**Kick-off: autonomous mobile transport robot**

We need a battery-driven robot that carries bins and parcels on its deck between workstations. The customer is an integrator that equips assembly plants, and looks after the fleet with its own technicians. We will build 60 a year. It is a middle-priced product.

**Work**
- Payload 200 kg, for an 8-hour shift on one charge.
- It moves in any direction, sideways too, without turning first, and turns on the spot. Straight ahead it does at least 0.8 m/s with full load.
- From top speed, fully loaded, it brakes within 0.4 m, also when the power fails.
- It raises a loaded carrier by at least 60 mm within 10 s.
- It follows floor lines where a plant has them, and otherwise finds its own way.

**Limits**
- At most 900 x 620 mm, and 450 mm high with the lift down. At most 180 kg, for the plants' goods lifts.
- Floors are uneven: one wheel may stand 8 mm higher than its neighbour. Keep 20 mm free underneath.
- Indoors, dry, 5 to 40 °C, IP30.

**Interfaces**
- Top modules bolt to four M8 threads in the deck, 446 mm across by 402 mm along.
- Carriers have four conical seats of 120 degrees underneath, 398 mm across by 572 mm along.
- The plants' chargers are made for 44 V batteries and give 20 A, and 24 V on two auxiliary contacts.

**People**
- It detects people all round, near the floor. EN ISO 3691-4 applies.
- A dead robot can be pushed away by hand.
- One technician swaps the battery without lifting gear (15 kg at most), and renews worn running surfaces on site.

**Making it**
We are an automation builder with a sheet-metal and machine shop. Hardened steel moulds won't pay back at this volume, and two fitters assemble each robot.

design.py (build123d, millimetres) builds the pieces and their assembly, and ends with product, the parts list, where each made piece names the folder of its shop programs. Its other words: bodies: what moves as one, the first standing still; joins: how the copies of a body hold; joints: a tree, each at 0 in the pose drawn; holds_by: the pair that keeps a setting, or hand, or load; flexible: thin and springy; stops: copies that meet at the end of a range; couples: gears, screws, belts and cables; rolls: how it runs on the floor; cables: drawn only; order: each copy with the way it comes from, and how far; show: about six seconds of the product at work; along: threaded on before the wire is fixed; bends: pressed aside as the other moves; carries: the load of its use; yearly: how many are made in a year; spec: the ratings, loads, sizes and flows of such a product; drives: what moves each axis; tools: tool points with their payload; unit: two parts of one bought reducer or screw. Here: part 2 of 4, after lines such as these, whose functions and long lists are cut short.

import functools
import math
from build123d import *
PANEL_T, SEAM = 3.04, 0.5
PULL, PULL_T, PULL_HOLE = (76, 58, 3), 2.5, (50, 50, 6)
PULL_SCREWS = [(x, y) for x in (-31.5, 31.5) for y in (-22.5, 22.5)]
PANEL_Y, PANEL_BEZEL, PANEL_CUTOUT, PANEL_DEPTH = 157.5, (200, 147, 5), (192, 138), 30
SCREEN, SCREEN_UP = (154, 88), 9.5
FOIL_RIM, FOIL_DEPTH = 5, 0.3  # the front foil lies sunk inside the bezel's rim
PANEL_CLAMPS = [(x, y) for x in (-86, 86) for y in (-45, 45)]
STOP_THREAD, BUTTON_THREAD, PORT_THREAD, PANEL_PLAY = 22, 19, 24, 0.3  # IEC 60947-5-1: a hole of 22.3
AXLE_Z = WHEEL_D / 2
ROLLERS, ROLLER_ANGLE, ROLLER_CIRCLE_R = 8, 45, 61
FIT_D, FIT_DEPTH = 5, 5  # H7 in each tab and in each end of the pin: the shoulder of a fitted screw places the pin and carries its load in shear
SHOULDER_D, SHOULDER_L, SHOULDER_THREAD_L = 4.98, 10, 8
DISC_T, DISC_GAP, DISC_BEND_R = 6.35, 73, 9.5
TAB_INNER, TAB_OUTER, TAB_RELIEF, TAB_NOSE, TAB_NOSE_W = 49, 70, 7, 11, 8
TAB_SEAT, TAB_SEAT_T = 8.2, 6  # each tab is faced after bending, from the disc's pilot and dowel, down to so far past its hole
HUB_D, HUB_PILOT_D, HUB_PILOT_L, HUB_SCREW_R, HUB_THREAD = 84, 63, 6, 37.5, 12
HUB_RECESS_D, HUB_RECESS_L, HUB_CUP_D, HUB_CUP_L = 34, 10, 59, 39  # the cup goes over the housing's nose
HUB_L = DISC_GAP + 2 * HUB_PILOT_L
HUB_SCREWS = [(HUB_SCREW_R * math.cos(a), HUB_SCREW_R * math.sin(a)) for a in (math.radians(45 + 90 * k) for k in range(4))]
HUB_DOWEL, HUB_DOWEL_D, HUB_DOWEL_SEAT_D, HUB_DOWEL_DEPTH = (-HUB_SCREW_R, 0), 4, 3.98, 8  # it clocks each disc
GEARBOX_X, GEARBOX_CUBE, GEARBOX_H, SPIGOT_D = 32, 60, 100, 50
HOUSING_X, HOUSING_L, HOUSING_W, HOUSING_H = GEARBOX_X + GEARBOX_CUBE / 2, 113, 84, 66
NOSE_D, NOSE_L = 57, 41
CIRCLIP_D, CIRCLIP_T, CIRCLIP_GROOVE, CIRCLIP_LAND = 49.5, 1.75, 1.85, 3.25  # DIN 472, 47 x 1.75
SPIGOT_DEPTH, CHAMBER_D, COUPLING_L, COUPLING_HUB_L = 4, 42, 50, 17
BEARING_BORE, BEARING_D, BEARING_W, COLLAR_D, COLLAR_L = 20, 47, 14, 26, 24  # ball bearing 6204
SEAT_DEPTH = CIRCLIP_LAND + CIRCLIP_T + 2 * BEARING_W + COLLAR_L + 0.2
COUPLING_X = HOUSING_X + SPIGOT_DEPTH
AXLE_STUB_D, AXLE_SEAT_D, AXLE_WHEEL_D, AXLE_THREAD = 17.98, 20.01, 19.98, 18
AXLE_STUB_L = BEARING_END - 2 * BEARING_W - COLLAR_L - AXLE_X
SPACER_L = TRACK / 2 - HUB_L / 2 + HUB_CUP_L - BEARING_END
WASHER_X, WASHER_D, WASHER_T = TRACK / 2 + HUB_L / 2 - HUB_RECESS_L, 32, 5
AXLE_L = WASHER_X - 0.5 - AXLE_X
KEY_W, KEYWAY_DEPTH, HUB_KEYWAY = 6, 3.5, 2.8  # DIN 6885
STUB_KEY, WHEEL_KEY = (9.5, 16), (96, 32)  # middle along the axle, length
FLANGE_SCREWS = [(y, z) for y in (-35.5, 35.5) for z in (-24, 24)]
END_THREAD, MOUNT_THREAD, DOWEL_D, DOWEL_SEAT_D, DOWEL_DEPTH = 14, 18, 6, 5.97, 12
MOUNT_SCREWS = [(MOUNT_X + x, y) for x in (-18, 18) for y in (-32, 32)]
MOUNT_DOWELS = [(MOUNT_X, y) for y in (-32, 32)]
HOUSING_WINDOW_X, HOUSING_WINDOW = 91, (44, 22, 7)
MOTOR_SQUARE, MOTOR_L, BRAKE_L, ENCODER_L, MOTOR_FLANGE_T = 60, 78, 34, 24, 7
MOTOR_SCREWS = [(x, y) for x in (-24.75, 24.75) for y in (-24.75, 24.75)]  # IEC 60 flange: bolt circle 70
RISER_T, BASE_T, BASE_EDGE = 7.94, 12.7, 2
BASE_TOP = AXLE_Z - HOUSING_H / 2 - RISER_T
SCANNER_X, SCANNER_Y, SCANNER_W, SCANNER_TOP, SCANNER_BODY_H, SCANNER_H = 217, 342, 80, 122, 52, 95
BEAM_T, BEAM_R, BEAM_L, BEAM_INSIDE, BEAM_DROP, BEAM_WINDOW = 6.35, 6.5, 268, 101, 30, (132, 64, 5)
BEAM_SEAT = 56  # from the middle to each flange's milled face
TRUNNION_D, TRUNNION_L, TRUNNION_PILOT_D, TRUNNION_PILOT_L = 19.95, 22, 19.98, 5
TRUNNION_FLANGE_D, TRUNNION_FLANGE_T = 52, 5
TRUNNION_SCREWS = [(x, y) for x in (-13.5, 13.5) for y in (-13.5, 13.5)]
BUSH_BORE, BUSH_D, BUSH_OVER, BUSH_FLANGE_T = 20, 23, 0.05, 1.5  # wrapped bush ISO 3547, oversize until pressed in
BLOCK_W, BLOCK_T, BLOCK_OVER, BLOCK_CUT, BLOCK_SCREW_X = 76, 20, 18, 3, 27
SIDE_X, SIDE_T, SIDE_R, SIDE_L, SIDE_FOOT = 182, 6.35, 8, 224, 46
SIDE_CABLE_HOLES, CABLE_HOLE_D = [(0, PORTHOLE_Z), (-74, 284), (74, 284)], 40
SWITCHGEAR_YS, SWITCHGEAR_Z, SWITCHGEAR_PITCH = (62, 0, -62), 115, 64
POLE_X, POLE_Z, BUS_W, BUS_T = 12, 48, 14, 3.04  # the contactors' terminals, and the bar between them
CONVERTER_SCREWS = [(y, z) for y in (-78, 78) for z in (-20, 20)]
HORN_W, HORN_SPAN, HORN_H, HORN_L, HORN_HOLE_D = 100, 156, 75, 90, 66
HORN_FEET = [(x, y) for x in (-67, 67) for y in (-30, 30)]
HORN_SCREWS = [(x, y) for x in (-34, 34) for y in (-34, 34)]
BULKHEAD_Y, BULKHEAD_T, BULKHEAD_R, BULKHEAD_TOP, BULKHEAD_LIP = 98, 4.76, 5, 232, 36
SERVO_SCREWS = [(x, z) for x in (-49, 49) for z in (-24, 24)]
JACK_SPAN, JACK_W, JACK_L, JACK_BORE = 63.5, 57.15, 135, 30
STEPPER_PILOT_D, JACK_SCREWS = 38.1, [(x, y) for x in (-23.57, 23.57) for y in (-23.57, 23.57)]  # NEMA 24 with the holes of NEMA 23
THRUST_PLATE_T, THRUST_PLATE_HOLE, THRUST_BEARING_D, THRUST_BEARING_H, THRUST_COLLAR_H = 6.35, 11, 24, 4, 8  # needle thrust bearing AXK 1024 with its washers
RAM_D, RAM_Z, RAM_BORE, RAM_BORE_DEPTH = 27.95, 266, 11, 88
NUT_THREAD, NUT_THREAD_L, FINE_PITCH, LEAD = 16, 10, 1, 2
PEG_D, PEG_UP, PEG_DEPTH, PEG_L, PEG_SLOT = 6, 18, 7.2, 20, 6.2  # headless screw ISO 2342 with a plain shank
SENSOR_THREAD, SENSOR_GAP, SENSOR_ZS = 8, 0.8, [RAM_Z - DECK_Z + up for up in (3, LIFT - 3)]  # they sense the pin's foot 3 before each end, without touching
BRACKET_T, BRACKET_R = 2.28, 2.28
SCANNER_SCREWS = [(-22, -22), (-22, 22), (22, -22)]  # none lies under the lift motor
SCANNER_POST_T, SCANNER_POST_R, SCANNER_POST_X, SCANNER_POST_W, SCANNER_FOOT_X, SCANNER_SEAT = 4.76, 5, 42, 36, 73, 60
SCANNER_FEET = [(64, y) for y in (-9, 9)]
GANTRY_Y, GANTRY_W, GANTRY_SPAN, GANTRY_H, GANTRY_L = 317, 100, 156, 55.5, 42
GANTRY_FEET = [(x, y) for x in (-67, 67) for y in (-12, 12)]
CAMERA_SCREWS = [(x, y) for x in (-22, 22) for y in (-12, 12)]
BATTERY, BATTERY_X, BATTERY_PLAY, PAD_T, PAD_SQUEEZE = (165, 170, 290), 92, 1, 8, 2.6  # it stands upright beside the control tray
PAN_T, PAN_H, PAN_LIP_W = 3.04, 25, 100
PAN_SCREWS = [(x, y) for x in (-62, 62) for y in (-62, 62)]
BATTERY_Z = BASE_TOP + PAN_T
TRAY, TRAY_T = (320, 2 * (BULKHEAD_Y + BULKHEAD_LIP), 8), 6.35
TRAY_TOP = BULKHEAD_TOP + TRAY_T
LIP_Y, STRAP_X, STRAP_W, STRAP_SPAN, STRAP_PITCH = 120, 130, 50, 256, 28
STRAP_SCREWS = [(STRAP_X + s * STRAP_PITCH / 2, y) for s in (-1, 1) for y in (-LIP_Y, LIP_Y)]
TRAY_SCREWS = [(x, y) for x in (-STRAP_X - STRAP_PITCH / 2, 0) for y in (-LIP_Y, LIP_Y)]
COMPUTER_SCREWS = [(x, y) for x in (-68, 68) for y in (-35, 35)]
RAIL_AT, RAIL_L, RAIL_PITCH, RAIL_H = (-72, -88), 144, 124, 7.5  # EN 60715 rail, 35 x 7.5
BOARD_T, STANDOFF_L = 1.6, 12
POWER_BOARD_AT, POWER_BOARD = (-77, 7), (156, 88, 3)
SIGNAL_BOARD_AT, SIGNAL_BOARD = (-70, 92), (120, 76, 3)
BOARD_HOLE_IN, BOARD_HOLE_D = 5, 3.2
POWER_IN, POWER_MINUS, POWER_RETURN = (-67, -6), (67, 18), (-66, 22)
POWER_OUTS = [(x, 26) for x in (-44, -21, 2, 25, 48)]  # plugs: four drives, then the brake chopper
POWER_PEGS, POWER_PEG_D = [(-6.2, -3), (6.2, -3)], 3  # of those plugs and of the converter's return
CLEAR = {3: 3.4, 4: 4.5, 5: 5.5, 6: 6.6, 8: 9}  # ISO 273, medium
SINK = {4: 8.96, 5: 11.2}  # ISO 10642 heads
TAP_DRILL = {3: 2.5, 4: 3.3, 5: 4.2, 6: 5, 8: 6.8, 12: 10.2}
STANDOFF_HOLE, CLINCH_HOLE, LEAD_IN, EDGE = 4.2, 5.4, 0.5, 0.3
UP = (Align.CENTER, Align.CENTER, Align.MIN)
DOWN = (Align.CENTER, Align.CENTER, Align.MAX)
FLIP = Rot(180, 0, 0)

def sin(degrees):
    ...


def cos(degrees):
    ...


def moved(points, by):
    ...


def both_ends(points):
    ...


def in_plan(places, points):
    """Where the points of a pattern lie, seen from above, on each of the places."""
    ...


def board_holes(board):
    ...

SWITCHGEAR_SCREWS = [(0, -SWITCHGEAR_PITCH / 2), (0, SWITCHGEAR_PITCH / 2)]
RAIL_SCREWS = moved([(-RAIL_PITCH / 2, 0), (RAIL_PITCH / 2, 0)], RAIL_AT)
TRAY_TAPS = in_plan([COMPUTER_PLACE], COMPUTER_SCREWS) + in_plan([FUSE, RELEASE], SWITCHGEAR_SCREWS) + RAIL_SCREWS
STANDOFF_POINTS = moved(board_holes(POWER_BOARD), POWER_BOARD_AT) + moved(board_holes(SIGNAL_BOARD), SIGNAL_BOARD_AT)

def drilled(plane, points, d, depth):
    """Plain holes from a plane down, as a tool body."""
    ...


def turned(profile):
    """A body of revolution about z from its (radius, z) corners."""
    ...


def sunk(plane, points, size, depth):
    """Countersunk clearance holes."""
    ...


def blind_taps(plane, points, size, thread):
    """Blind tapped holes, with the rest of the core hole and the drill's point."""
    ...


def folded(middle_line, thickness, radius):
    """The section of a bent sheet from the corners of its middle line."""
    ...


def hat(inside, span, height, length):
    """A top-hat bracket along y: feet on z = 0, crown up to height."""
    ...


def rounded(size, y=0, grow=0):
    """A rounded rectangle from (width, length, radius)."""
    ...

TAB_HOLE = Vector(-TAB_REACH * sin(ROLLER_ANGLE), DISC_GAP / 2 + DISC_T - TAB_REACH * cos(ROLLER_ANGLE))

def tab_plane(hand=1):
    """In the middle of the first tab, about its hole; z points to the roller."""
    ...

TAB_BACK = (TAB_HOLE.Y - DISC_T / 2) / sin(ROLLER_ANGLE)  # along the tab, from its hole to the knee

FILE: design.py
TAB_BEND = (DISC_BEND_R + DISC_T / 2) * sin(ROLLER_ANGLE / 2) / cos(ROLLER_ANGLE / 2)  # the bend starts and ends so far from the knee
TAB_KNEE = Vector(TAB_HOLE.X + TAB_BACK * cos(ROLLER_ANGLE), DISC_T / 2)
TAB_ROOT = TAB_KNEE.X + TAB_BEND
RELIEF_STOCK = 0.5  # the reliefs are milled so much deeper than the root


def relief_ends(hand, past=RELIEF_STOCK):
    """The middles of the reliefs' round ends, which are milled: the tab's stress is highest there."""
    return in_plan([Rot(0, 0, k * 360 / ROLLERS) for k in range(ROLLERS)], [(TAB_INNER - TAB_RELIEF / 2, hand * (TAB_ROOT + past))])


def bent_disc(hand, past=RELIEF_STOCK):
    """Its outer face is z = 0; eight tabs are bent up to stand square to the rollers. hand: 1 for a right-hand wheel."""
    shoulder, inner, outer, throat = TAB_BACK - TAB_BEND, TAB_INNER - ROLLER_CIRCLE_R, TAB_OUTER - ROLLER_CIRCLE_R, TAB_INNER - TAB_RELIEF
    with BuildPart() as tab:
        with BuildSketch(Plane.XZ.offset(-TAB_ROOT)):
            with Locations((TAB_INNER, 0)):
                Rectangle(TAB_OUTER - TAB_INNER, DISC_T, align=Align.MIN)
        revolve(axis=Axis((0, TAB_ROOT, DISC_T + DISC_BEND_R), (-1, 0, 0)), revolution_arc=ROLLER_ANGLE)
        with BuildSketch(tab_plane()) as tip:
            Polygon((inner, shoulder), (inner + 4, -TAB_NOSE), (inner + 4 + TAB_NOSE_W, -TAB_NOSE), (outer - 2, -2), (outer, shoulder), align=None)
            fillet(tip.vertices().filter_by(lambda v: v.Y < 0), 4)
        extrude(amount=DISC_T / 2, both=True)
    tooth = [Vector(throat, TAB_ROOT + past), Vector(TAB_INNER, TAB_ROOT + past), Vector(TAB_INNER, TAB_ROOT), Vector(TAB_OUTER, TAB_ROOT), Vector(TAB_OUTER, throat * math.sqrt(2) - TAB_OUTER)]
    with BuildPart() as disc:
        with BuildSketch() as star:
            Polygon(*dict.fromkeys(tuple(p.rotate(Axis.Z, k * 360 / ROLLERS))[:2] for k in range(ROLLERS) for p in tooth), align=None)
            fillet(star.vertices().filter_by(lambda v: abs(math.hypot(v.X, v.Y) - tooth[-1].length) < 0.01), 8)
            with Locations(*relief_ends(1, past)):
                Circle(TAB_RELIEF / 2, mode=Mode.SUBTRACT)
            Circle(HUB_PILOT_D / 2 + 0.1, mode=Mode.SUBTRACT)
        extrude(amount=DISC_T)
        with PolarLocations(0, ROLLERS):
            add(tab.part)
        if hand < 0:
            mirror(about=Plane.XZ, mode=Mode.REPLACE)
    return disc.part


def tab_faces(hand):
    """On the rollers' side of each tab, about its hole."""
    return [Plane(Rot(0, 0, k * 360 / ROLLERS) * tab_plane(hand).offset(DISC_T / 2).location) for k in range(ROLLERS)]


def wheel_disc(hand):
    with BuildPart() as disc:
        add(bent_disc(hand))
        with Locations(*[face.location * Pos(0, hand * (TAB_SEAT - 12), TAB_SEAT_T - DISC_T) for face in tab_faces(hand)]):
            Box(26, 24, 1, align=UP, mode=Mode.SUBTRACT)
        add([drilled(face, [(0, 0)], FIT_D, DISC_T) for face in tab_faces(hand)], mode=Mode.SUBTRACT)
        add(sunk(Plane(FLIP), HUB_SCREWS, 5, DISC_T), mode=Mode.SUBTRACT)
        add(drilled(Plane(FLIP), [HUB_DOWEL], HUB_DOWEL_D, DISC_T), mode=Mode.SUBTRACT)
    return disc.part


def make_right_wheel_disc():
    return wheel_disc(1)


def make_left_wheel_disc():
    return wheel_disc(-1)


def make_hub():
    """About the wheel's middle, the outside toward +z, the keyway toward +x."""
    bore, pilot, recess, end, face = BEARING_BORE / 2, HUB_PILOT_D / 2, HUB_RECESS_D / 2, HUB_L / 2, DISC_GAP / 2
    cup, floor, seat = HUB_CUP_D / 2, HUB_CUP_L - end, HUB_DOWEL_SEAT_D / 2
    with BuildPart() as hub:
        add(turned([
            (bore, floor + LEAD_IN), (bore + LEAD_IN, floor), (cup, floor), (cup, -end), (pilot, -end), (pilot, -face), (HUB_D / 2, -face),
            (HUB_D / 2, face), (pilot, face), (pilot, end), (recess, end), (recess, end - HUB_RECESS_L), (bore, end - HUB_RECESS_L),
        ]))
        rims = hub.edges().filter_by(GeomType.CIRCLE)
        chamfer(rims.filter_by(lambda e: abs(e.center().Z) > end - 0.1 or e.radius > pilot + 1), LEAD_IN)
        with Locations((0, 0, 0)):
            Box(bore + HUB_KEYWAY, KEY_W, HUB_L, align=(Align.MIN, Align.CENTER, Align.CENTER), mode=Mode.SUBTRACT)
        for turn in (Location(), FLIP):
            add(blind_taps(Plane(turn).offset(face), HUB_SCREWS, 5, HUB_THREAD), mode=Mode.SUBTRACT)
            with Locations(turn * Pos(*HUB_DOWEL, face)):
                add(turned([(0, 0), (seat, 0), (seat, -HUB_DOWEL_DEPTH), (0, -HUB_DOWEL_DEPTH - 0.6 * seat)]), mode=Mode.SUBTRACT)
    return hub.part


# ---- Drive ----


def ring(outside, bore, length, edge=0):
    with BuildPart() as body:
        Cylinder(outside / 2, length, align=UP)
        Cylinder(bore / 2, length, align=UP, mode=Mode.SUBTRACT)
        if edge:
            chamfer(body.edges().filter_by(GeomType.CIRCLE), edge)
    return body.part


SPACER_D, SPACER_BORE = COLLAR_D + 2, BEARING_BORE + 0.1


def make_spacer_ring():
    return ring(SPACER_D, SPACER_BORE, SPACER_L, EDGE)


def make_end_washer():
    return ring(WASHER_D, CLEAR[8], WASHER_T, EDGE)


AXLE_STEPS = [(AXLE_STUB_D, AXLE_STUB_L), (AXLE_SEAT_D, BEARING_W), (COLLAR_D, COLLAR_L), (AXLE_SEAT_D, BEARING_W), (AXLE_WHEEL_D, AXLE_L - AXLE_STUB_L - 2 * BEARING_W - COLLAR_L)]
KEYWAYS = [(*STUB_KEY, round(AXLE_STUB_D) / 2 - KEYWAY_DEPTH), (*WHEEL_KEY, BEARING_BORE / 2 - KEYWAY_DEPTH)]  # middle, length, floor


def make_axle():
    """Along z from the coupling's end, the keyways toward +x."""
    with BuildPart() as axle:
        z = 0
        for d, length in AXLE_STEPS:
            with Locations((0, 0, z)):
                Cylinder(d / 2, length, align=UP)
            z += length
        rims = axle.edges().filter_by(GeomType.CIRCLE)
        chamfer(rims.filter_by(lambda e: e.center().Z < 0.1 or e.center().Z > AXLE_L - 0.1 or abs(e.center().Z - AXLE_STUB_L) < 0.1 and e.radius > AXLE_STUB_D / 2 + 0.1), LEAD_IN)
        for middle, length, floor in KEYWAYS:
            with BuildSketch(Plane.YZ.offset(floor)):
                with Locations((0, middle)):
                    SlotOverall(length, KEY_W, rotation=90)
            extrude(amount=KEY_W, mode=Mode.SUBTRACT)
        add(blind_taps(Plane.XY.offset(AXLE_L), [(0, 0)], 8, AXLE_THREAD), mode=Mode.SUBTRACT)
    return axle.part


def make_drive_housing():
    """Along x from the gearbox's face; the mounting face, with the window for the coupling's set screws, is up.
    The rear ones hang from M8 screws in it; the front ones are held down by long M6 screws through the same holes."""
    top = Plane.XY.offset(HOUSING_H / 2).shift_origin((-HOUSING_X, 0, HOUSING_H / 2))
    spigot, chamber, seat, shoulder = SPIGOT_D / 2, CHAMBER_D / 2, BEARING_D / 2, HOUSING_L - SEAT_DEPTH
    groove, land = CIRCLIP_D / 2, HOUSING_L - CIRCLIP_LAND
    bores = turned([
        (0, 0), (spigot + LEAD_IN, 0), (spigot, LEAD_IN), (spigot, SPIGOT_DEPTH), (chamber, SPIGOT_DEPTH), (chamber, shoulder), (seat, shoulder),
        (seat, land - CIRCLIP_GROOVE), (groove, land - CIRCLIP_GROOVE), (groove, land), (seat, land), (seat, HOUSING_L - LEAD_IN), (seat + LEAD_IN, HOUSING_L), (0, HOUSING_L),
    ])
    with BuildPart() as housing:
        Box(HOUSING_L - NOSE_L, HOUSING_W, HOUSING_H, align=(Align.MIN, Align.CENTER, Align.CENTER))
        with Locations(Plane.YZ):
            Cylinder(NOSE_D / 2, HOUSING_L, align=UP)
        add(Plane.YZ * bores, mode=Mode.SUBTRACT)
        with BuildSketch(top):
            with Locations((HOUSING_WINDOW_X, 0)):
                RectangleRounded(*HOUSING_WINDOW)
        extrude(amount=-HOUSING_H / 2, mode=Mode.SUBTRACT)
        add(drilled(top, MOUNT_SCREWS, TAP_DRILL[8], HOUSING_H), mode=Mode.SUBTRACT)
        add(drilled(top, MOUNT_SCREWS, 8, MOUNT_THREAD), mode=Mode.SUBTRACT)
        add(drilled(top, MOUNT_DOWELS, DOWEL_SEAT_D, DOWEL_DEPTH), mode=Mode.SUBTRACT)
        add(blind_taps(Plane(Plane.YZ.location * FLIP), FLANGE_SCREWS, 5, END_THREAD), mode=Mode.SUBTRACT)
    return housing.part


def make_riser():
    """Under a front housing, from the gearbox's face on; it closes that housing's window."""
    with BuildPart() as riser:
        with BuildSketch():
            RectangleRounded(HOUSING_L - NOSE_L, HOUSING_W, 4, align=(Align.MIN, Align.CENTER))
        extrude(amount=RISER_T)
        add(drilled(Plane.XY.offset(RISER_T), moved(MOUNT_SCREWS + MOUNT_DOWELS, (-HOUSING_X, 0)), CLEAR[6], RISER_T), mode=Mode.SUBTRACT)
    return riser.part


# ---- Rocker ----

BEAM_TOP, BEAM_FACE = HOUSING_H / 2 + BEAM_T, BEAM_INSIDE / 2 + BEAM_T


def bent_beam():
    """About the pivot, which lies on the rear axle's line."""
    y, z, top = BEAM_FACE - BEAM_T / 2, BEAM_TOP - BEAM_T / 2, Plane.XY.offset(BEAM_TOP)
    with BuildPart() as beam:
        extrude(Plane.YZ * folded([(-y, -BEAM_DROP), (-y, z), (y, z), (y, -BEAM_DROP)], BEAM_T, BEAM_R), amount=BEAM_L / 2, both=True)
        fillet(beam.edges().filter_by(Axis.Y).group_by(Axis.Z)[0], 20)
        extrude(top * rounded(BEAM_WINDOW), amount=-BEAM_T, mode=Mode.SUBTRACT)
        add(drilled(top, both_ends(MOUNT_SCREWS), CLEAR[8], BEAM_T), mode=Mode.SUBTRACT)
        add(drilled(top, both_ends(MOUNT_DOWELS), DOWEL_D, BEAM_T), mode=Mode.SUBTRACT)
        add(drilled(Plane.XZ.offset(BEAM_FACE), [(0, 0)], BUSH_BORE, 2 * BEAM_FACE), mode=Mode.SUBTRACT)
        add(drilled(Plane.XZ.offset(BEAM_FACE), TRUNNION_SCREWS, 4, 2 * BEAM_FACE), mode=Mode.SUBTRACT)
    return beam.part


def make_axle_beam():
    """Both flanges are milled flat and parallel, so that the trunnions stand in line."""
    with BuildPart() as beam:
        add(bent_beam())
        Box(2 * BEAM_L, 2 * BEAM_SEAT, BEAM_L, mode=Mode.INTERSECT)
    return beam.part


def make_trunnion():
    with BuildPart() as trunnion:
        Cylinder(TRUNNION_PILOT_D / 2, TRUNNION_PILOT_L, align=DOWN)
        Cylinder(TRUNNION_FLANGE_D / 2, TRUNNION_FLANGE_T, align=UP)
        Cylinder(TRUNNION_D / 2, TRUNNION_FLANGE_T + TRUNNION_L, align=UP)
        rims = trunnion.edges().filter_by(GeomType.CIRCLE).group_by(Axis.Z)
        chamfer(rims[0] + rims[-1], LEAD_IN)
        add(sunk(Plane.XY.offset(TRUNNION_FLANGE_T), TRUNNION_SCREWS, 4, TRUNNION_FLANGE_T), mode=Mode.SUBTRACT)
    return trunnion.part


BLOCK_UNDER = AXLE_Z - BASE_TOP


def pivot_block_outline():
    with BuildSketch() as outline:
        with Locations((0, -BLOCK_UNDER)):
            Rectangle(BLOCK_W, BLOCK_UNDER + BLOCK_OVER, align=(Align.CENTER, Align.MIN))
        chamfer(outline.vertices().group_by(Axis.Y)[-1], BLOCK_CUT)
    return outline.sketch


def make_pivot_block():
    """The bore along z, the bush's side at z = 0, the foot toward -y. On its one dowel it turns into line with its trunnion."""
    with BuildPart() as block:
        extrude(pivot_block_outline(), amount=-BLOCK_T)
        Hole(BUSH_D / 2)
        chamfer(block.edges().filter_by(GeomType.CIRCLE).sort_by(Axis.Z)[-1], LEAD_IN)
        add(drilled(Plane.XZ.offset(BLOCK_UNDER), [(s * BLOCK_SCREW_X, -BLOCK_T / 2) for s in (-1, 1)], CLEAR[8], BLOCK_UNDER + BLOCK_OVER), mode=Mode.SUBTRACT)
        add(drilled(Plane.XZ.offset(BLOCK_UNDER), [(0, -BLOCK_T / 2)], DOWEL_SEAT_D, DOWEL_DEPTH), mode=Mode.SUBTRACT)
    return block.part


# ---- Brackets and trays ----


def make_scanner_bracket():
    """Over the scanner's axis, its foot on z = 0; the post stands in the scanner's blind quarter."""
    top = SCANNER_TOP - BASE_TOP + SCANNER_POST_T
    x, z = SCANNER_POST_X + SCANNER_POST_T / 2, top - SCANNER_POST_T / 2
    with BuildPart() as bracket:
        extrude(Plane.XZ * folded([(0, z), (x, z), (x, SCANNER_POST_T / 2), (SCANNER_FOOT_X, SCANNER_POST_T / 2)], SCANNER_POST_T, SCANNER_POST_R), amount=SCANNER_POST_W / 2, both=True)
        extrude(Pos(Z=top) * rounded((SCANNER_SEAT, SCANNER_SEAT, 6)), amount=-SCANNER_POST_T)
        corners = bracket.edges().filter_by(Axis.Z).filter_by(lambda e: abs(e.center().Y) < SCANNER_POST_W / 2 + 0.1 and e.length < SCANNER_POST_T + 0.1)
        fillet(corners.group_by(Axis.Z)[-1], 4)
        fillet(bracket.edges().filter_by(Axis.Z).group_by(Axis.X)[-1], 10)
        add(drilled(Plane.XY.offset(top), SCANNER_SCREWS, CLEAR[4], SCANNER_POST_T), mode=Mode.SUBTRACT)
        add(drilled(Plane.XY.offset(SCANNER_POST_T), SCANNER_FEET, CLEAR[5], SCANNER_POST_T), mode=Mode.SUBTRACT)
    return bracket.part


def make_camera_bracket():
    """The slots set the camera over its hole."""
    with BuildPart() as bracket:
        add(hat(GANTRY_W, GANTRY_SPAN, GANTRY_H, GANTRY_L))
        with BuildSketch(Plane.XY.offset(GANTRY_H)):
            with Locations(*CAMERA_SCREWS):
                SlotCenterToCenter(6, CLEAR[4])
        extrude(amount=-BRACKET_T, mode=Mode.SUBTRACT)
        add(drilled(Plane.XY.offset(BRACKET_T), GANTRY_FEET, CLEAR[4], BRACKET_T), mode=Mode.SUBTRACT)
    return bracket.part


def make_porthole_bracket():
    """Holds the loudspeaker or the charging socket behind a round opening of the shell."""
    crown = Plane.XY.offset(HORN_H)
    with BuildPart() as bracket:
        add(hat(HORN_W, HORN_SPAN, HORN_H, HORN_L))
        add(drilled(crown, [(0, 0)], HORN_HOLE_D, BRACKET_T), mode=Mode.SUBTRACT)
        add(drilled(crown, HORN_SCREWS, CLINCH_HOLE, BRACKET_T), mode=Mode.SUBTRACT)
        add(drilled(Plane.XY.offset(BRACKET_T), HORN_FEET, CLEAR[4], BRACKET_T), mode=Mode.SUBTRACT)
    return bracket.part


def make_battery_pan():
    """Four lips hold the battery's foot."""
    low = PAN_T / 2
    with BuildPart() as pan:
        extrude(rounded((*BATTERY[:2], 8), grow=BATTERY_PLAY - 2 * PAN_T), amount=PAN_T)
        for plane, size in ((Plane.XZ, BATTERY[0]), (Plane.YZ, BATTERY[1])):
            lip = size / 2 + BATTERY_PLAY + low
            extrude(plane * folded([(-lip, PAN_H), (-lip, low), (lip, low), (lip, PAN_H)], PAN_T, PAN_T), amount=PAN_LIP_W / 2, both=True)
        fillet(pan.edges().group_by(Axis.Z)[-1].filter_by(lambda e: e.length < PAN_T + 0.1), 8)
        add(sunk(Plane.XY.offset(PAN_T), PAN_SCREWS, 4, PAN_T), mode=Mode.SUBTRACT)
    return pan.part


STRAP_H = BATTERY_Z + BATTERY[2] + PAD_T - PAD_SQUEEZE + BRACKET_T - TRAY_TOP


def make_battery_strap():
    """It spans the battery from lip to lip of the bulkheads."""
    with BuildPart() as strap:
        add(hat(BATTERY[1] + 2 * BATTERY_PLAY, STRAP_SPAN, STRAP_H, STRAP_W))
        add(drilled(Plane.XY.offset(BRACKET_T), [(y, x - STRAP_X) for x, y in STRAP_SCREWS], CLEAR[5], BRACKET_T), mode=Mode.SUBTRACT)
    return strap.part


def make_battery_pad():
    with BuildPart() as pad:
        extrude(rounded((BATTERY[1] - 20, STRAP_W - 4, 4)), amount=-PAD_T)
    return pad.part


def make_control_tray():
    """Its top is z = 0. The battery stands in its bay, and lifts out past it."""
    with BuildPart() as tray:
        with BuildSketch() as outline:
            add(rounded(TRAY))
            with Locations((BATTERY_X, 0)):
                add(rounded((*BATTERY[:2], 8), grow=BATTERY_PLAY), mode=Mode.SUBTRACT)
            fillet(outline.vertices().group_by(Axis.X)[-1].filter_by(lambda v: abs(v.Y) < BULKHEAD_Y), 4)
        extrude(amount=-TRAY_T)
        for points, d in ((TRAY_SCREWS + STRAP_SCREWS, CLEAR[5]), (TRAY_TAPS, 4), (STANDOFF_POINTS, STANDOFF_HOLE)):
            add(drilled(Plane.XY, points, d, TRAY_T), mode=Mode.SUBTRACT)
    return tray.part


BUS_PITCH = SWITCHGEAR_YS[0] - SWITCHGEAR_YS[-1] - 2 * POLE_X


def make_bus_bar():
    """Joins the two contactors."""
    with BuildPart() as bar:
        with BuildSketch():
            SlotCenterToCenter(BUS_PITCH, BUS_W)
            with Locations((-BUS_PITCH / 2, 0), (BUS_PITCH / 2, 0)):
                Circle(CLEAR[6] / 2, mode=Mode.SUBTRACT)
        extrude(amount=BUS_T)
    return bar.part


def bare_board(size):
    with BuildPart() as board:
        extrude(rounded(size), amount=BOARD_T)
        add(drilled(Plane.XY.offset(BOARD_T), board_holes(size), BOARD_HOLE_D, BOARD_T), mode=Mode.SUBTRACT)
    return board.part


def make_power_board():
    pegs = [peg for point in (*POWER_OUTS, POWER_RETURN) for peg in moved(POWER_PEGS, point)]
    with BuildPart() as board:
        add(bare_board(POWER_BOARD))
        add(drilled(Plane.XY.offset(BOARD_T), pegs, POWER_PEG_D, BOARD_T), mode=Mode.SUBTRACT)
    return board.part


def make_signal_board():
    return bare_board(SIGNAL_BOARD)


# ---- Standard parts ----


def screw(head, d, length, key, top):
    """A screw from its head's (radius, z) corners, with a hexagon socket."""
    with BuildPart() as body:
        add(turned([(0, -length), (0.4 * d, -length), (d / 2, 0.1 * d - length), *head, (0, top)]))
        with BuildSketch(Plane.XY.offset(top)):
            RegularPolygon(key / 2, 6, major_radius=False)
        extrude(amount=-0.45 * d, mode=Mode.SUBTRACT)
    return body.part


@functools.cache
def cap_screw(d, length):
    head, key = {4: (7, 3), 5: (8.5, 4), 6: (10, 5), 8: (13, 6)}[d]
    return screw([(d / 2, 0), (head / 2, 0), (head / 2, 0.9 * d), (head / 2 - 0.1 * d, d)], d, length, key, d)


@functools.cache
def button_screw(d, length):
    head, key = {3: (5.7, 2), 4: (7.6, 2.5), 5: (9.5, 3), 8: (14, 5)}[d]
    high = 0.55 * d
    return screw([(d / 2, 0), (head / 2, 0), (head / 2, 0.15 * high), (0.4 * head, 0.6 * high), (0.62 * key, high)], d, length, key, high)


@functools.cache
def sunk_screw(d, length):
    return screw([(d / 2, (d - SINK[d]) / 2), (SINK[d] / 2, 0)], d, length, {4: 2.5, 5: 3}[d], 0)


def make_shoulder_screw():
    shoulder = SHOULDER_D / 2
    return screw([(2, -SHOULDER_L), (shoulder - 0.2, -SHOULDER_L), (shoulder, 0.2 - SHOULDER_L), (shoulder, 0), (4.5, 0), (4.5, 3.6), (4.1, 4)], 4, SHOULDER_L + SHOULDER_THREAD_L, 2.5, 4)


def make_set_screw():
    return screw([(2.5, 0)], 5, 8, 2.5, 0)


def nut(d, across_flats, height):
    with BuildPart() as body:
        with BuildSketch():
            RegularPolygon(across_flats / 2, 6, major_radius=False)
            Circle(d / 2, mode=Mode.SUBTRACT)
        extrude(amount=height)
    return body.part


def make_lock_nut():
    with BuildPart() as body:
        add(nut(4, 7, 3.2))
        add(turned([(2, 3.2), (3.3, 3.2), (2.8, 5), (2, 5)]))
    return body.part


def make_clinch_nut():
    return turned([(2, -0.9), (CLINCH_HOLE / 2, -0.9), (CLINCH_HOLE / 2, 0), (3.95, 0), (3.95, 2), (2, 2)])


def make_guide_screw():
    """Along z from its threaded end; it is tight where the thread runs out."""
    with BuildPart() as body:
        Cylinder(PEG_D / 2, PEG_L, align=UP)
        chamfer(body.edges().filter_by(GeomType.CIRCLE), 0.5)
        with Locations((0, 0, PEG_L)):
            Box(PEG_D, 1, 2, align=DOWN, mode=Mode.SUBTRACT)
    return body.part


def dowel(length, d=DOWEL_D):
    with BuildPart() as pin:
        Cylinder(d / 2, length, align=UP)
        chamfer(pin.edges().filter_by(GeomType.CIRCLE), d / 10)
    return pin.part


def parallel_key(length):
    with BuildPart() as key:
        with BuildSketch(Plane.YZ):
            SlotOverall(length, KEY_W, rotation=90)
        extrude(amount=KEY_W)
    return key.part


def make_circlip():
    with BuildPart() as clip:
        with BuildSketch():
            Circle(CIRCLIP_D / 2)
            with Locations((0.8, 0)):
                Circle(CIRCLIP_D / 2 - 3.6, mode=Mode.SUBTRACT)
            with Locations((21.2, -6), (21.2, 6)):
                Circle(2.7)
                Circle(1.2, mode=Mode.SUBTRACT)
            Rectangle(CIRCLIP_D, 7, align=(Align.MIN, Align.CENTER), mode=Mode.SUBTRACT)
        extrude(amount=CIRCLIP_T)
    return clip.part


BUFFER_D, BUFFER_T = 20, 3.5


def make_buffer():
    return turned([(0, 0), (BUFFER_D / 2, 0), (8.4, -BUFFER_T), (0, -BUFFER_T)])


def make_pivot_bush():
    bore, outside = BUSH_BORE / 2, (BUSH_D + BUSH_OVER) / 2
    return turned([(bore, -BLOCK_T), (outside - 0.3, -BLOCK_T), (outside, 1 - BLOCK_T), (outside, 0), (15, 0), (15, BUSH_FLANGE_T), (bore, BUSH_FLANGE_T)])


# ---- Bought units of the drives ----

GEAR_SHAFT_D, MOTOR_SHAFT_D, MOTOR_SHAFT_L, UNIT_KEY_W = 16, 14, 30, 5
GEAR_SHAFT_END = COUPLING_X + COUPLING_HUB_L - GEARBOX_X
GEARBOX_FLANGE_T, ADAPTER_Z = 8, 72

def make_gearbox_case():
    """Right-angle gearbox: the output along x, the motor's face on top."""
    half = GEARBOX_CUBE / 2
    with BuildPart() as case:
        Box(GEARBOX_CUBE, GEARBOX_CUBE, GEARBOX_CUBE)
        chamfer(case.edges().filter_by(Axis.X), 5)
        extrude(Plane.YZ.offset(half) * rounded((HOUSING_W, HOUSING_H, 5)), amount=-GEARBOX_FLANGE_T)
        add(drilled(Plane.YZ.offset(half + 3), [(0, 0)], SPIGOT_D - 0.04, 3))
        Cylinder(half - 2, ADAPTER_Z, align=UP)
        extrude(Pos(Z=ADAPTER_Z) * rounded((MOTOR_SQUARE, MOTOR_SQUARE, 4)), amount=GEARBOX_H - ADAPTER_Z)
        add(Plane.YZ * turned([(0, -24), (12.53, -24), (12.53, -18), (23, -18), (23, 18), (12.53, 18), (12.53, half + 3), (0, half + 3)]), mode=Mode.SUBTRACT)
        add(turned([(0, 20), (8.03, 20), (8.03, 62), (19, 62), (19, 68), (16, 68), (16, GEARBOX_H - 4), (SPIGOT_D / 2, GEARBOX_H - 4), (SPIGOT_D / 2, GEARBOX_H), (0, GEARBOX_H)]), mode=Mode.SUBTRACT)
        add(drilled(Plane.YZ.offset(half), FLANGE_SCREWS, CLEAR[5], GEARBOX_FLANGE_T), mode=Mode.SUBTRACT)
        add(drilled(Plane.XY.offset(GEARBOX_H), MOTOR_SCREWS, 4, 12), mode=Mode.SUBTRACT)
    return case.part


def make_gearbox_output():
    """Along z, with its crown wheel and key."""
    with BuildPart() as shaft:
        add(turned([(0, -23.9), (12.5, -23.9), (12.5, -17.9), (22, -17.9), (22, -9), (12.5, -9), (12.5, 33), (GEAR_SHAFT_D / 2, 33), (GEAR_SHAFT_D / 2, GEAR_SHAFT_END - LEAD_IN), (GEAR_SHAFT_D / 2 - LEAD_IN, GEAR_SHAFT_END), (0, GEAR_SHAFT_END)]))
        with Locations((0, 0, GEAR_SHAFT_END - 1)):
            Box(GEAR_SHAFT_D / 2 + 2, UNIT_KEY_W, 15, align=(Align.MIN, Align.CENTER, Align.MAX))
    return shaft.part


def make_gearbox_input():
    with BuildPart() as shaft:
        add(turned([(0, 12.8), (8.8, 12.8), (8.8, 20.5), (8, 20.5), (8, 62.1), (18, 62.1), (18, 67.9), (15, 67.9), (15, GEARBOX_H - 6), (0, GEARBOX_H - 6)]))
        with Locations((0, 0, GEARBOX_H - MOTOR_SHAFT_L - 1)):
            Cylinder(MOTOR_SHAFT_D / 2, MOTOR_SHAFT_L, align=UP, mode=Mode.SUBTRACT)
            Box(MOTOR_SHAFT_D / 2 + 2.3, UNIT_KEY_W, MOTOR_SHAFT_L, align=(Align.MIN, Align.CENTER, Align.MIN), mode=Mode.SUBTRACT)
    return shaft.part


POWER_PLUG, ENCODER_PLUG = (44, 38), (62, MOTOR_L + BRAKE_L - 8)  # where the leads leave the angled plugs, downward


def angled_plug(mouth, d, start):
    with BuildPart() as plug:
        with Locations((mouth[0], 0, mouth[1])):
            Cylinder(d / 2, 20 + d / 2, align=UP)
        with Locations((start, 0, mouth[1] + 20)):
            Box(mouth[0] - start, d - 2, d - 2, align=(Align.MIN, Align.CENTER, Align.CENTER))
    return plug.part


def make_motor_stator():
    """The flange's face is z = 0."""
    with BuildPart() as stator:
        extrude(rounded((MOTOR_SQUARE, MOTOR_SQUARE, 4)), amount=MOTOR_L)
        with BuildSketch(Plane.XY.offset(MOTOR_FLANGE_T)):
            with Locations(*[(1.15 * x, 1.15 * y) for x, y in MOTOR_SCREWS]):
                RectangleRounded(17, 17, 4.5)
        extrude(amount=MOTOR_L, mode=Mode.SUBTRACT)
        Cylinder(SPIGOT_D / 2 - 0.02, 3, align=DOWN)
        add(turned([(0, -3), (7.53, -3), (7.53, 12), (17, 12), (17, 66), (5.03, 66), (5.03, MOTOR_L), (0, MOTOR_L)]), mode=Mode.SUBTRACT)
        add(drilled(Plane.XY.offset(MOTOR_FLANGE_T), MOTOR_SCREWS, CLEAR[4], MOTOR_FLANGE_T), mode=Mode.SUBTRACT)
        add(angled_plug(POWER_PLUG, 16, MOTOR_SQUARE / 2))
    return stator.part


def make_motor_rotor():
    shaft, end = MOTOR_SHAFT_D / 2, MOTOR_L + BRAKE_L + 12
    with BuildPart() as rotor:
        add(turned([(0, -MOTOR_SHAFT_L), (shaft - LEAD_IN, -MOTOR_SHAFT_L), (shaft, LEAD_IN - MOTOR_SHAFT_L), (shaft, -3), (7.5, -3), (7.5, 12.1), (16.5, 12.1), (16.5, 65.9), (5, 65.9), (5, end), (0, end)]))
        with Locations((0, 0, -8)):
            Box(shaft + 2, UNIT_KEY_W, 20, align=(Align.MIN, Align.CENTER, Align.MAX))
    return rotor.part


def make_motor_brake():
    return turned([(5.5, MOTOR_L), (28.5, MOTOR_L), (28.5, MOTOR_L + BRAKE_L - 1), (27.5, MOTOR_L + BRAKE_L), (5.5, MOTOR_L + BRAKE_L)])


def make_motor_encoder():
    low, top = MOTOR_L + BRAKE_L, MOTOR_L + BRAKE_L + ENCODER_L
    with BuildPart() as encoder:
        add(turned([(5.5, low), (27, low), (27, top - 3), (24, top), (0, top), (0, low + 13), (5.5, low + 13)]))
        add(angled_plug(ENCODER_PLUG, 12, 25))
    return encoder.part


COUPLING_D, JAW_BORE, JAW_ANGLE, SET_SCREW_Z = 40, 20, 36, 9


def sectors(count, angle, first, z, height):
    with BuildPart() as jaws:
        for k in range(count):
            with BuildSketch(Plane.XZ.rotated((0, 0, first + k * 360 / count - angle / 2))):
                with Locations((JAW_BORE / 2, z)):
                    Rectangle((COUPLING_D - JAW_BORE) / 2, height, align=(Align.MIN, Align.MIN))
            revolve(axis=Axis.Z, revolution_arc=angle)
    return jaws.part


def coupling_hub(bore, key_w, key_top, first):
    with BuildPart() as hub:
        add(ring(COUPLING_D, bore, COUPLING_HUB_L))
        Box(key_top, key_w, COUPLING_HUB_L, align=(Align.MIN, Align.CENTER, Align.MIN), mode=Mode.SUBTRACT)
        add(drilled(Plane.YZ.offset(COUPLING_D / 2), [(0, SET_SCREW_Z)], 5, COUPLING_D / 2 - key_top + 1), mode=Mode.SUBTRACT)
        add(sectors(3, JAW_ANGLE, first, COUPLING_HUB_L, COUPLING_L - 2 * COUPLING_HUB_L - 1))
    return hub.part


def make_coupling_gearbox_hub():
    return coupling_hub(GEAR_SHAFT_D, UNIT_KEY_W, GEAR_SHAFT_D / 2 + 2.3, 0)


def make_coupling_axle_hub():
    return coupling_hub(round(AXLE_STUB_D), KEY_W, round(AXLE_STUB_D) / 2 + HUB_KEYWAY, 60)


def make_coupling_spider():
    height = COUPLING_L - 2 * COUPLING_HUB_L
    with BuildPart() as spider:
        add(sectors(6, 60 - JAW_ANGLE, 30, 0, height))
        add(ring(JAW_BORE, 12, height))
    return spider.part


STEPPER_W, STEPPER_L, STEPPER_CAP_L, STEPPER_FLANGE_T, LEAD_SCREW_D, LEAD_SCREW_L = 60, 65, 30, 5, 10, 105
STEPPER_PLUG_Z, STEPPER_INPUTS = -STEPPER_L - STEPPER_CAP_L / 2, (-9, 9)


def make_lift_motor():
    """Hangs from its flange, z = 0. The cap holds encoder and driver: 44 V, 24 V and CAN at an angled plug toward -y, the limit switches toward +y."""
    shaft = LEAD_SCREW_D / 2 + 0.03
    with BuildPart() as motor:
        extrude(rounded((STEPPER_W, STEPPER_W, 4)), amount=-STEPPER_L - STEPPER_CAP_L)
        with BuildSketch(Plane.XY.offset(-STEPPER_FLANGE_T)):
            with Locations(*[(1.15 * x, 1.15 * y) for x, y in JACK_SCREWS]):
                RectangleRounded(18, 18, 5)
        extrude(amount=-STEPPER_L - STEPPER_CAP_L, mode=Mode.SUBTRACT)
        Cylinder(STEPPER_PILOT_D / 2, 1.6, align=UP)
        add(turned([(0, -STEPPER_L), (shaft, -STEPPER_L), (shaft, 10 - STEPPER_L), (18, 10 - STEPPER_L), (18, -10), (shaft, -10), (shaft, 2), (0, 2)]), mode=Mode.SUBTRACT)
        add(drilled(Plane.XY, JACK_SCREWS, CLEAR[5], STEPPER_FLANGE_T), mode=Mode.SUBTRACT)
        with Locations(*[(x, STEPPER_W / 2, STEPPER_PLUG_Z) for x in STEPPER_INPUTS]):
            Box(12, 8, 10)
        with Locations((0, -STEPPER_W / 2, STEPPER_PLUG_Z)):
            Box(16, 18, 10)
    return motor.part


def make_lead_screw():
    """Rotor and screw are one; the thread is plain."""
    r = LEAD_SCREW_D / 2
    return turned([(0, 1 - STEPPER_L), (r, 1 - STEPPER_L), (r, 10.1 - STEPPER_L), (17.5, 10.1 - STEPPER_L), (17.5, -10.1), (r, -10.1), (r, LEAD_SCREW_L - 1), (r - 1, LEAD_SCREW_L), (0, LEAD_SCREW_L)])


def make_thrust_collar():
    """Run down the lead screw on to the thrust bearing, and clamped there."""
    with BuildPart() as collar:
        add(ring(THRUST_BEARING_D, LEAD_SCREW_D, THRUST_COLLAR_H))
        Box(THRUST_BEARING_D / 2, 1, THRUST_COLLAR_H, align=(Align.MIN, Align.CENTER, Align.MIN), mode=Mode.SUBTRACT)
    return collar.part


def make_lead_nut():
    bore = LEAD_SCREW_D / 2 + 0.03
    with BuildPart() as body:
        add(Pos(Z=-4) * nut(2 * bore, 22, 4))
        add(ring(NUT_THREAD, 2 * bore, NUT_THREAD_L - FINE_PITCH))
    return body.part


SENSOR_IN, SENSOR_OUT = JACK_W / 2 - RAM_D / 2 - SENSOR_GAP, 17


def make_limit_switch():
    r = SENSOR_THREAD / 2
    return turned([(0, -SENSOR_IN), (r, -SENSOR_IN), (r, SENSOR_OUT - 4), (r - 1, SENSOR_OUT - 4), (r - 1, SENSOR_OUT), (0, SENSOR_OUT)])


# ---- Bought fittings of the outside ----

PULL_POCKET, PULL_DEPTH = (46, 46), 7


def pull_outline(shrink):
    """Square at the hinge, round toward the fingers."""
    with BuildSketch() as outline:
        Rectangle(PULL_POCKET[0] - 2 * shrink, PULL_POCKET[1] - 2 * shrink)
        fillet(outline.vertices().group_by(Axis.Y)[0], 20 - shrink)
        fillet(outline.vertices().group_by(Axis.Y)[-1], 2.5 - shrink)
    return outline.sketch


def make_ring_pull_case():
    with BuildPart() as case:
        extrude(rounded(PULL), amount=PULL_T)
        chamfer(case.edges().group_by(Axis.Z)[-1], 0.6)
        extrude(rounded(PULL_HOLE, grow=-0.5), amount=PULL_T - PULL_DEPTH - 1.5)
        extrude(Pos(Z=PULL_T) * pull_outline(0), amount=-PULL_DEPTH, mode=Mode.SUBTRACT)
        add(sunk(Plane.XY.offset(PULL_T), PULL_SCREWS, 4, PULL_T), mode=Mode.SUBTRACT)
    return case.part


def make_ring_pull_ring():
    with BuildPart() as pull:
        extrude(Pos(Z=PULL_T) * pull_outline(0.8), amount=-3.5)
        with BuildSketch(Plane.XY.offset(PULL_T)):
            with Locations((0, -4)):
                Ellipse(17, 13)
            with Locations((0, 14)):
                Circle(1.5)
        extrude(amount=-3.5, mode=Mode.SUBTRACT)
        with Locations((0, 18, PULL_T - PULL_DEPTH)):
            Box(PULL_POCKET[0] - 6, 5, PULL_DEPTH - 3, align=UP)
    return pull.part


PANEL_BACK = -PANEL_DEPTH
PANEL_SOCKETS = [(-40, -45), (-10, -45)]  # supply, Ethernet


def make_touch_panel():
    with BuildPart() as panel:
        extrude(rounded((*PANEL_BEZEL[:2], 5)), amount=PANEL_BEZEL[2])
        chamfer(panel.edges().group_by(Axis.Z)[-1], 2)
        with BuildSketch(Plane.XY.offset(PANEL_BEZEL[2])):
            RectangleRounded(PANEL_BEZEL[0] - 2 * FOIL_RIM, PANEL_BEZEL[1] - 2 * FOIL_RIM, 2)
        extrude(amount=-FOIL_DEPTH, mode=Mode.SUBTRACT)
        extrude(rounded((PANEL_CUTOUT[0] - 1, PANEL_CUTOUT[1] - 1, 3)), amount=PANEL_BACK)
        with Locations((0, SCREEN_UP, PANEL_BEZEL[2])):
            Box(*SCREEN, 2, align=DOWN, mode=Mode.SUBTRACT)
        with Locations(*[(x, y, PANEL_BACK) for x, y in PANEL_SOCKETS]):
            Box(16, 12, 8, align=DOWN)
        add(drilled(Plane(FLIP).offset(PANEL_DEPTH), PANEL_CLAMPS, 4, 10), mode=Mode.SUBTRACT)
    return panel.part


def make_touch_glass():
    with BuildPart() as glass:
        with Locations((0, SCREEN_UP, PANEL_BEZEL[2] - 2)):
            Box(*SCREEN, 1.5, align=UP)
    return glass.part


def make_panel_clamp():
    """Screwed to the touch panel's back at its origin; its leg bears behind the console plate."""
    with BuildPart() as clamp:
        with Locations((-7, 0, 0)):
            Box(24, 16, 2, align=(Align.MIN, Align.CENTER, Align.MAX))
        with Locations((17, 0, 0)):
            Box(3, 16, PANEL_DEPTH - PANEL_T, align=(Align.MAX, Align.CENTER, Align.MIN))
        add(drilled(Plane.XY, [(0, 0)], CLEAR[4], 2), mode=Mode.SUBTRACT)
    return clamp.part


LEGEND_D, LEGEND_T, STOP_L, BUTTON_L, PORT_L, PORT_D, PORT_H = 56, 1, 44, 34, 28, 29, 13


def make_stop_body():
    r = STOP_THREAD / 2
    return turned([(0, -STOP_L), (r - 1, -STOP_L), (r - 1, -18), (r, -18), (r, LEGEND_T), (17.5, LEGEND_T), (17.5, 5), (14.5, 8), (14.5, 17), (12, 20), (12, 24), (0, 24)])


def make_stop_knob():
    with BuildPart() as knob:
        add(turned([(0, 24), (15.5, 24), (18, 33), (19, 33.5), (19, 37), (17, 39), (9, 40.5), (0, 41)]))
        with Locations((0, 0, 24)):
            with PolarLocations(17.8, 24):
                Cylinder(1.3, 7.5, align=UP, mode=Mode.SUBTRACT)
    return knob.part


def make_push_button():
    r = BUTTON_THREAD / 2
    return turned([(0, -BUTTON_L), (r - 1.5, -BUTTON_L), (r - 1.5, -16), (r, -16), (r, 0), (11, 0), (11, 1.5), (9.5, 3), (8.3, 3), (8.3, 2.4), (8, 2.4), (8, 3.2), (0, 3.6)])


def make_release_button():
    """Its face lies sunk in a collar, so that only a finger presses it."""
    r = BUTTON_THREAD / 2
    return turned([(0, -BUTTON_L), (r - 1.5, -BUTTON_L), (r - 1.5, -16), (r, -16), (r, 0), (12.5, 0), (12.5, 3.5), (12, 4), (8.3, 4), (8.3, 1), (0, 1)])


def make_port():
    r = PORT_THREAD / 2
    with BuildPart() as port:
        add(turned([(0, -PORT_L), (r - 2, -PORT_L), (r - 2, -16), (r, -16), (r, 0), (PORT_D / 2, 0), (PORT_D / 2, 5), (r, 5), (r, 10), (0, 10)]))
        with Locations((0, 0, 10)):
            Box(14, 11, 14, align=DOWN, mode=Mode.SUBTRACT)
    return port.part


def make_port_cap():
    grip = PORT_THREAD / 2 - 0.3
    with BuildPart() as cap:
        add(turned([(grip, 5), (PORT_D / 2, 5), (PORT_D / 2 - 0.5, PORT_H - 1), (PORT_D / 2 - 1.5, PORT_H), (0, PORT_H), (0, 10), (grip, 10)]))
        extrude(Pos(-14, 0, PORT_H) * rounded((11, 13, 4)), amount=-2.5)
        extrude(Plane.XZ * folded([(10, PORT_H - 1.5), (35, PORT_H - 1.5), (35, 0)], 2, 7), amount=3.5, both=True)
    return cap.part


SCANNER_PLUG = (40, -29, -16)


def make_scanner_body():
    """Hangs from z = 0, its display toward -x."""
    with BuildPart() as body:
        extrude(rounded((SCANNER_W, SCANNER_W, 2)), amount=-SCANNER_BODY_H)
        with Locations((-SCANNER_W / 2, 0, -22)):
            Box(3, 68, 36, mode=Mode.SUBTRACT)
        with Locations(Pos(SCANNER_W / 2, 0) * Rot(0, 45, 0)):
            Box(6, SCANNER_W, 6, mode=Mode.SUBTRACT)
        add(drilled(Plane.YZ.offset(SCANNER_PLUG[0] + 10), [SCANNER_PLUG[1:]], 13, 10))
        add(drilled(Plane.XY, SCANNER_SCREWS, 4, 9), mode=Mode.SUBTRACT)
    return body.part


def make_scanner_display():
    with BuildPart() as display:
        with Locations((0.75 - SCANNER_W / 2, 0, -22)):
            Box(1.5, 68, 36)
    return display.part


def make_scanner_head():
    return turned([(0, -SCANNER_BODY_H), (30, -SCANNER_BODY_H), (36.5, 11 - SCANNER_H), (38, 11 - SCANNER_H), (38, 3 - SCANNER_H), (35, -SCANNER_H), (0, -SCANNER_H)])


def porthole_unit(profile):
    with BuildPart() as unit:
        extrude(rounded((84, 84, 6)), amount=3)
        add(turned(profile))
        add(drilled(Plane.XY.offset(3), HORN_SCREWS, CLEAR[4], 3), mode=Mode.SUBTRACT)
    return unit.part


HORN_DEPTH = 30


def make_loudspeaker():
    return porthole_unit([(0, -HORN_DEPTH), (20, -HORN_DEPTH), (20, -16), (32, -3), (32, 0), (39, 0), (39, 5), (0, 5.5)])


CHARGE_RECESS_D, CHARGE_RECESS_L = 40, 8


def make_charging_socket():
    """Behind the round opening of the right side. Two power contacts, two pilot contacts and two for the charger's 24 V lie sunk in its insulator."""
    with BuildPart() as socket:
        add(porthole_unit([(0, -HORN_DEPTH), (24, -HORN_DEPTH), (24, 0), (39, 0), (39, 5), (0, 5)]))
        for points, d, depth in (([(0, 0)], CHARGE_RECESS_D, CHARGE_RECESS_L), ([(-9, 0), (9, 0)], 4, 28), ([(x, y) for x in (-4, 4) for y in (-10, 10)], 2, 22)):
            add(drilled(Plane.XY.offset(5), points, d, depth), mode=Mode.SUBTRACT)
    return socket.part


def make_charging_cap():
    """Its plug sticks in the socket's recess."""
    with BuildPart() as cap:
        add(turned([(0, 5), (17, 5), (17, -1), (CHARGE_RECESS_D / 2 + 0.2, -1), (CHARGE_RECESS_D / 2 + 0.2, 5), (25, 5), (25, 7.5), (0, 7.5)]))
        extrude(Pos(0, -27, 7.5) * rounded((16, 14, 5)), amount=-1.5)
    return cap.part


# ---- Bought electrics ----


def flanged_unit(flange, body, screws, plugs=()):
    """A case on a flange 3 thick; plugs are (x, y, z, length, width, height) blocks."""
    with BuildPart() as unit:
        extrude(rounded((*flange, 3)), amount=3)
        extrude(rounded((*body[:2], 2)), amount=body[2])
        for *place, length, width, height in plugs:
            with Locations(tuple(place)):
                Box(length, width, height)
        add(drilled(Plane.XY.offset(3), screws, CLEAR[4], 3), mode=Mode.SUBTRACT)
    return unit.part


def finned(unit, length, width, top, count):
    with BuildPart() as body:
        add(unit)
        with Locations((0, 0, top)):
            with GridLocations(length / count, 1, count, 1):
                Box(length / count / 2, width, 6, align=DOWN, mode=Mode.SUBTRACT)
    return body.part


PLUG_H = 6  # how far a plug stands out of its unit
SERVO, SERVO_PLUGS = (88, 76, 30), {"motor": (0, -20), "encoder": (0, 20), "power": (26, 0), "control": (-26, 0), "release": (-26, 20)}


def make_servo_drive():
    return flanged_unit((108, SERVO[1]), SERVO, SERVO_SCREWS, [(x, y, SERVO[2], 20, 12, 2 * PLUG_H) for x, y in SERVO_PLUGS.values()])


COMPUTER, COMPUTER_PLUG_Z = (124, 100, 52), 24
COMPUTER_PLUGS = {"audio": -52, "antenna": -34, "power": -16, "can": 16, "ethernet": 34, "usb": 52}


def make_computer():
    plugs = [(x, COMPUTER[1] / 2, COMPUTER_PLUG_Z, 15, 2 * PLUG_H, 12) for x in COMPUTER_PLUGS.values()]
    return finned(flanged_unit((146, 90), COMPUTER, COMPUTER_SCREWS, plugs), COMPUTER[0] - 8, COMPUTER[1], COMPUTER[2], 14)


CONVERTER, CONVERTER_PLUG_Z, CONVERTER_PLUGS = (140, 64, 40), 30, {"return": -60, "in": 15, "out": 60}


def make_converter():
    plugs = [(x, -CONVERTER[1] / 2, CONVERTER_PLUG_Z, 20, 2 * PLUG_H, 12) for x in CONVERTER_PLUGS.values()]
    return finned(flanged_unit((168, 56), CONVERTER, CONVERTER_SCREWS, plugs), CONVERTER[0] - 8, CONVERTER[1], CONVERTER[2], 16)


def make_brake_chopper():
    plugs = [(CONVERTER_PLUGS["out"], -CONVERTER[1] / 2, CONVERTER_PLUG_Z, 20, 2 * PLUG_H, 12)]
    return finned(flanged_unit((168, 56), CONVERTER, CONVERTER_SCREWS, plugs), CONVERTER[0] - 8, CONVERTER[1], CONVERTER[2], 9)


POLES, POLE_THREAD, COIL_PLUG, BRANCH_PLUG = [(-POLE_X, 0), (POLE_X, 0)], 10, (0, 26, 12), (9, 26, 30)
LUG_T, LUG_D, LUG_L = 2, 9, 26


def make_contactor():
    """Two terminals on its face; plugs for the coil and for a branch across its contacts."""
    with BuildPart() as contactor:
        add(flanged_unit((30, 76), (36, 46, 36), SWITCHGEAR_SCREWS, [(x, y - 3, z, 12, 6, 10) for x, y, z in (COIL_PLUG, BRANCH_PLUG)]))
        Cylinder(18, POLE_Z - 4, align=UP)
        add(drilled(Plane.XY.offset(POLE_Z), POLES, 11, 4))
        add(drilled(Plane.XY.offset(POLE_Z), POLES, 6, POLE_THREAD), mode=Mode.SUBTRACT)
    return contactor.part


def make_cable_lug():
    """Its eye is about z; the lead leaves toward +y."""
    with BuildPart() as lug:
        extrude(rounded((12, 20, 5.9), 4), amount=LUG_T)
        add(drilled(Plane.XZ.offset(-LUG_L), [(0, LUG_D / 2)], LUG_D, -14))
        add(drilled(Plane.XY.offset(LUG_T), [(0, 0)], CLEAR[6], LUG_T), mode=Mode.SUBTRACT)
    return lug.part


RELAY_PLUGS = {"coil": (12, 26, 12), "branch": (-9, 26, 30)}


def make_precharge_relay():
    return flanged_unit((30, 76), (36, 46, 36), SWITCHGEAR_SCREWS, [(x, y - 3, z, 10, 6, 10) for x, y, z in RELAY_PLUGS.values()])


FUSE_BODY, FUSE_IN, FUSE_OUT, FUSE_TAP = (26, 50, 40), (0, 10, 46), (-16, -12, 30), (-16, 12, 14)


def make_main_fuse():
    return flanged_unit((24, 76), FUSE_BODY, SWITCHGEAR_SCREWS, [(*FUSE_IN[:2], FUSE_BODY[2], 14, 14, 2 * PLUG_H), *[(x + 3, y, z, 6, 14, 14) for x, y, z in (FUSE_OUT, FUSE_TAP)]])


RELEASE_BODY, RELEASE_PLUGS = (42, 52, 50), [(x, y) for x in (-10, 10) for y in (-19.5, -6.5, 6.5, 19.5)]


def make_brake_release():
    return flanged_unit((24, 76), RELEASE_BODY, SWITCHGEAR_SCREWS, [(x, y, RELEASE_BODY[2], 9, 9, 2 * PLUG_H) for x, y in RELEASE_PLUGS])


def make_antenna():
    return flanged_unit((24, 76), (34, 50, 16), SWITCHGEAR_SCREWS, [(17, 0, 9, 12, 8, 8)])


HATCH_PLUG_BODY, HATCH_PLUG_AXIS = (20, 40, 22), 13


def make_hatch_plug():
    """A latching socket at each end."""
    plugs = [(0, s * HATCH_PLUG_BODY[1] / 2, HATCH_PLUG_AXIS, 14, 2 * PLUG_H, 14) for s in (-1, 1)]
    return flanged_unit((20, 76), HATCH_PLUG_BODY, SWITCHGEAR_SCREWS, plugs)


def make_din_rail():
    with BuildPart() as rail:
        with BuildSketch(Plane.YZ):
            half = [(13.5, 0), (13.5, RAIL_H - 1), (17.5, RAIL_H - 1), (17.5, RAIL_H), (12.5, RAIL_H), (12.5, 1)]
            Polygon(*half, *[(-y, z) for y, z in half[::-1]], align=None)
        extrude(amount=RAIL_L / 2, both=True)
        add(drilled(Plane.XY.offset(1), moved(RAIL_SCREWS, (-RAIL_AT[0], -RAIL_AT[1])), CLEAR[4], 1), mode=Mode.SUBTRACT)
    return rail.part


def rail_module(size, plugs):
    """A case whose foot clips round the rail; the rail's face is z = 0, and the plugs are on top."""
    with BuildPart() as module:
        extrude(rounded((*size[:2], 2)), amount=size[2])
        Box(size[0] - 2, 44, 4, align=DOWN)
        Box(size[0], 35, 1, align=DOWN, mode=Mode.SUBTRACT)
        Box(size[0], 30, 4, align=DOWN, mode=Mode.SUBTRACT)
        for x, y in plugs:
            with Locations((x, y, size[2])):
                Box(10, 9, PLUG_H, align=UP)
    return module.part


SAFETY, SAFETY_PLUGS = (66, 96, 56), [(x, y) for x in (-24, -8, 8, 24) for y in (-40, -20, 0, 20, 40)]
SWITCH, SWITCH_PLUGS = (30, 96, 56), [(x, y) for x in (-7, 7) for y in (-39, -13, 13, 39)]
TERMINALS, TERMINAL_PLUGS = (26, 96, 34), [(x, y) for x in (-6, 6) for y in (-39, -13, 13, 39)]


def make_safety_controller():
    return rail_module(SAFETY, SAFETY_PLUGS)


def make_ethernet_switch():
    return rail_module(SWITCH, SWITCH_PLUGS)


def make_terminal_block():
    return rail_module(TERMINALS, TERMINAL_PLUGS)


def make_end_clamp():
    return rail_module((6, 50, 28), [])


GROMMET_BORE, GROMMET_LIP = 35, 2.5
LOOM_DS, CLIP_WALL, CLIP_LIFT, CLIP_W, CLIP_FOOT_T, CLIP_DROP = (16, 12), 2, 2.5, 12, 2, 19


def make_grommet():
    """The sheet lies under z = 0."""
    bore, hole, lip = GROMMET_BORE / 2, CABLE_HOLE_D / 2, CABLE_HOLE_D / 2 + GROMMET_LIP
    return turned([(bore, 2), (lip - 1, 2), (lip, 0), (hole, 0), (hole, -SIDE_T), (lip, -SIDE_T), (lip - 1, -SIDE_T - 2), (bore, -SIDE_T - 2)])


def loom_clip(d):
    """Its screw is on z; the loom runs along x, under it."""
    with BuildPart() as clip:
        extrude(rounded((CLIP_W, CLIP_DROP + 6, 1), 3 - CLIP_DROP / 2), amount=CLIP_FOOT_T)
        with Locations(Plane.YZ.shift_origin((0, -CLIP_DROP, d / 2 + CLIP_LIFT))):
            Cylinder(d / 2 + CLIP_WALL, CLIP_W)
            Cylinder(d / 2, CLIP_W, mode=Mode.SUBTRACT)
        add(drilled(Plane.XY.offset(CLIP_FOOT_T), [(0, 0)], CLEAR[4], CLIP_FOOT_T), mode=Mode.SUBTRACT)
    return clip.part


def make_front_clip():
    return loom_clip(LOOM_DS[0])


def make_rear_clip():
    return loom_clip(LOOM_DS[1])


HANDLE, HANDLE_BAR = (138, 58), 12  # 114 x 46 clear for the hand
BATTERY_SOCKET_X, BATTERY_SOCKETS = -50, {"charge": 62, "button": 40, "wake": 18, "status": -20}
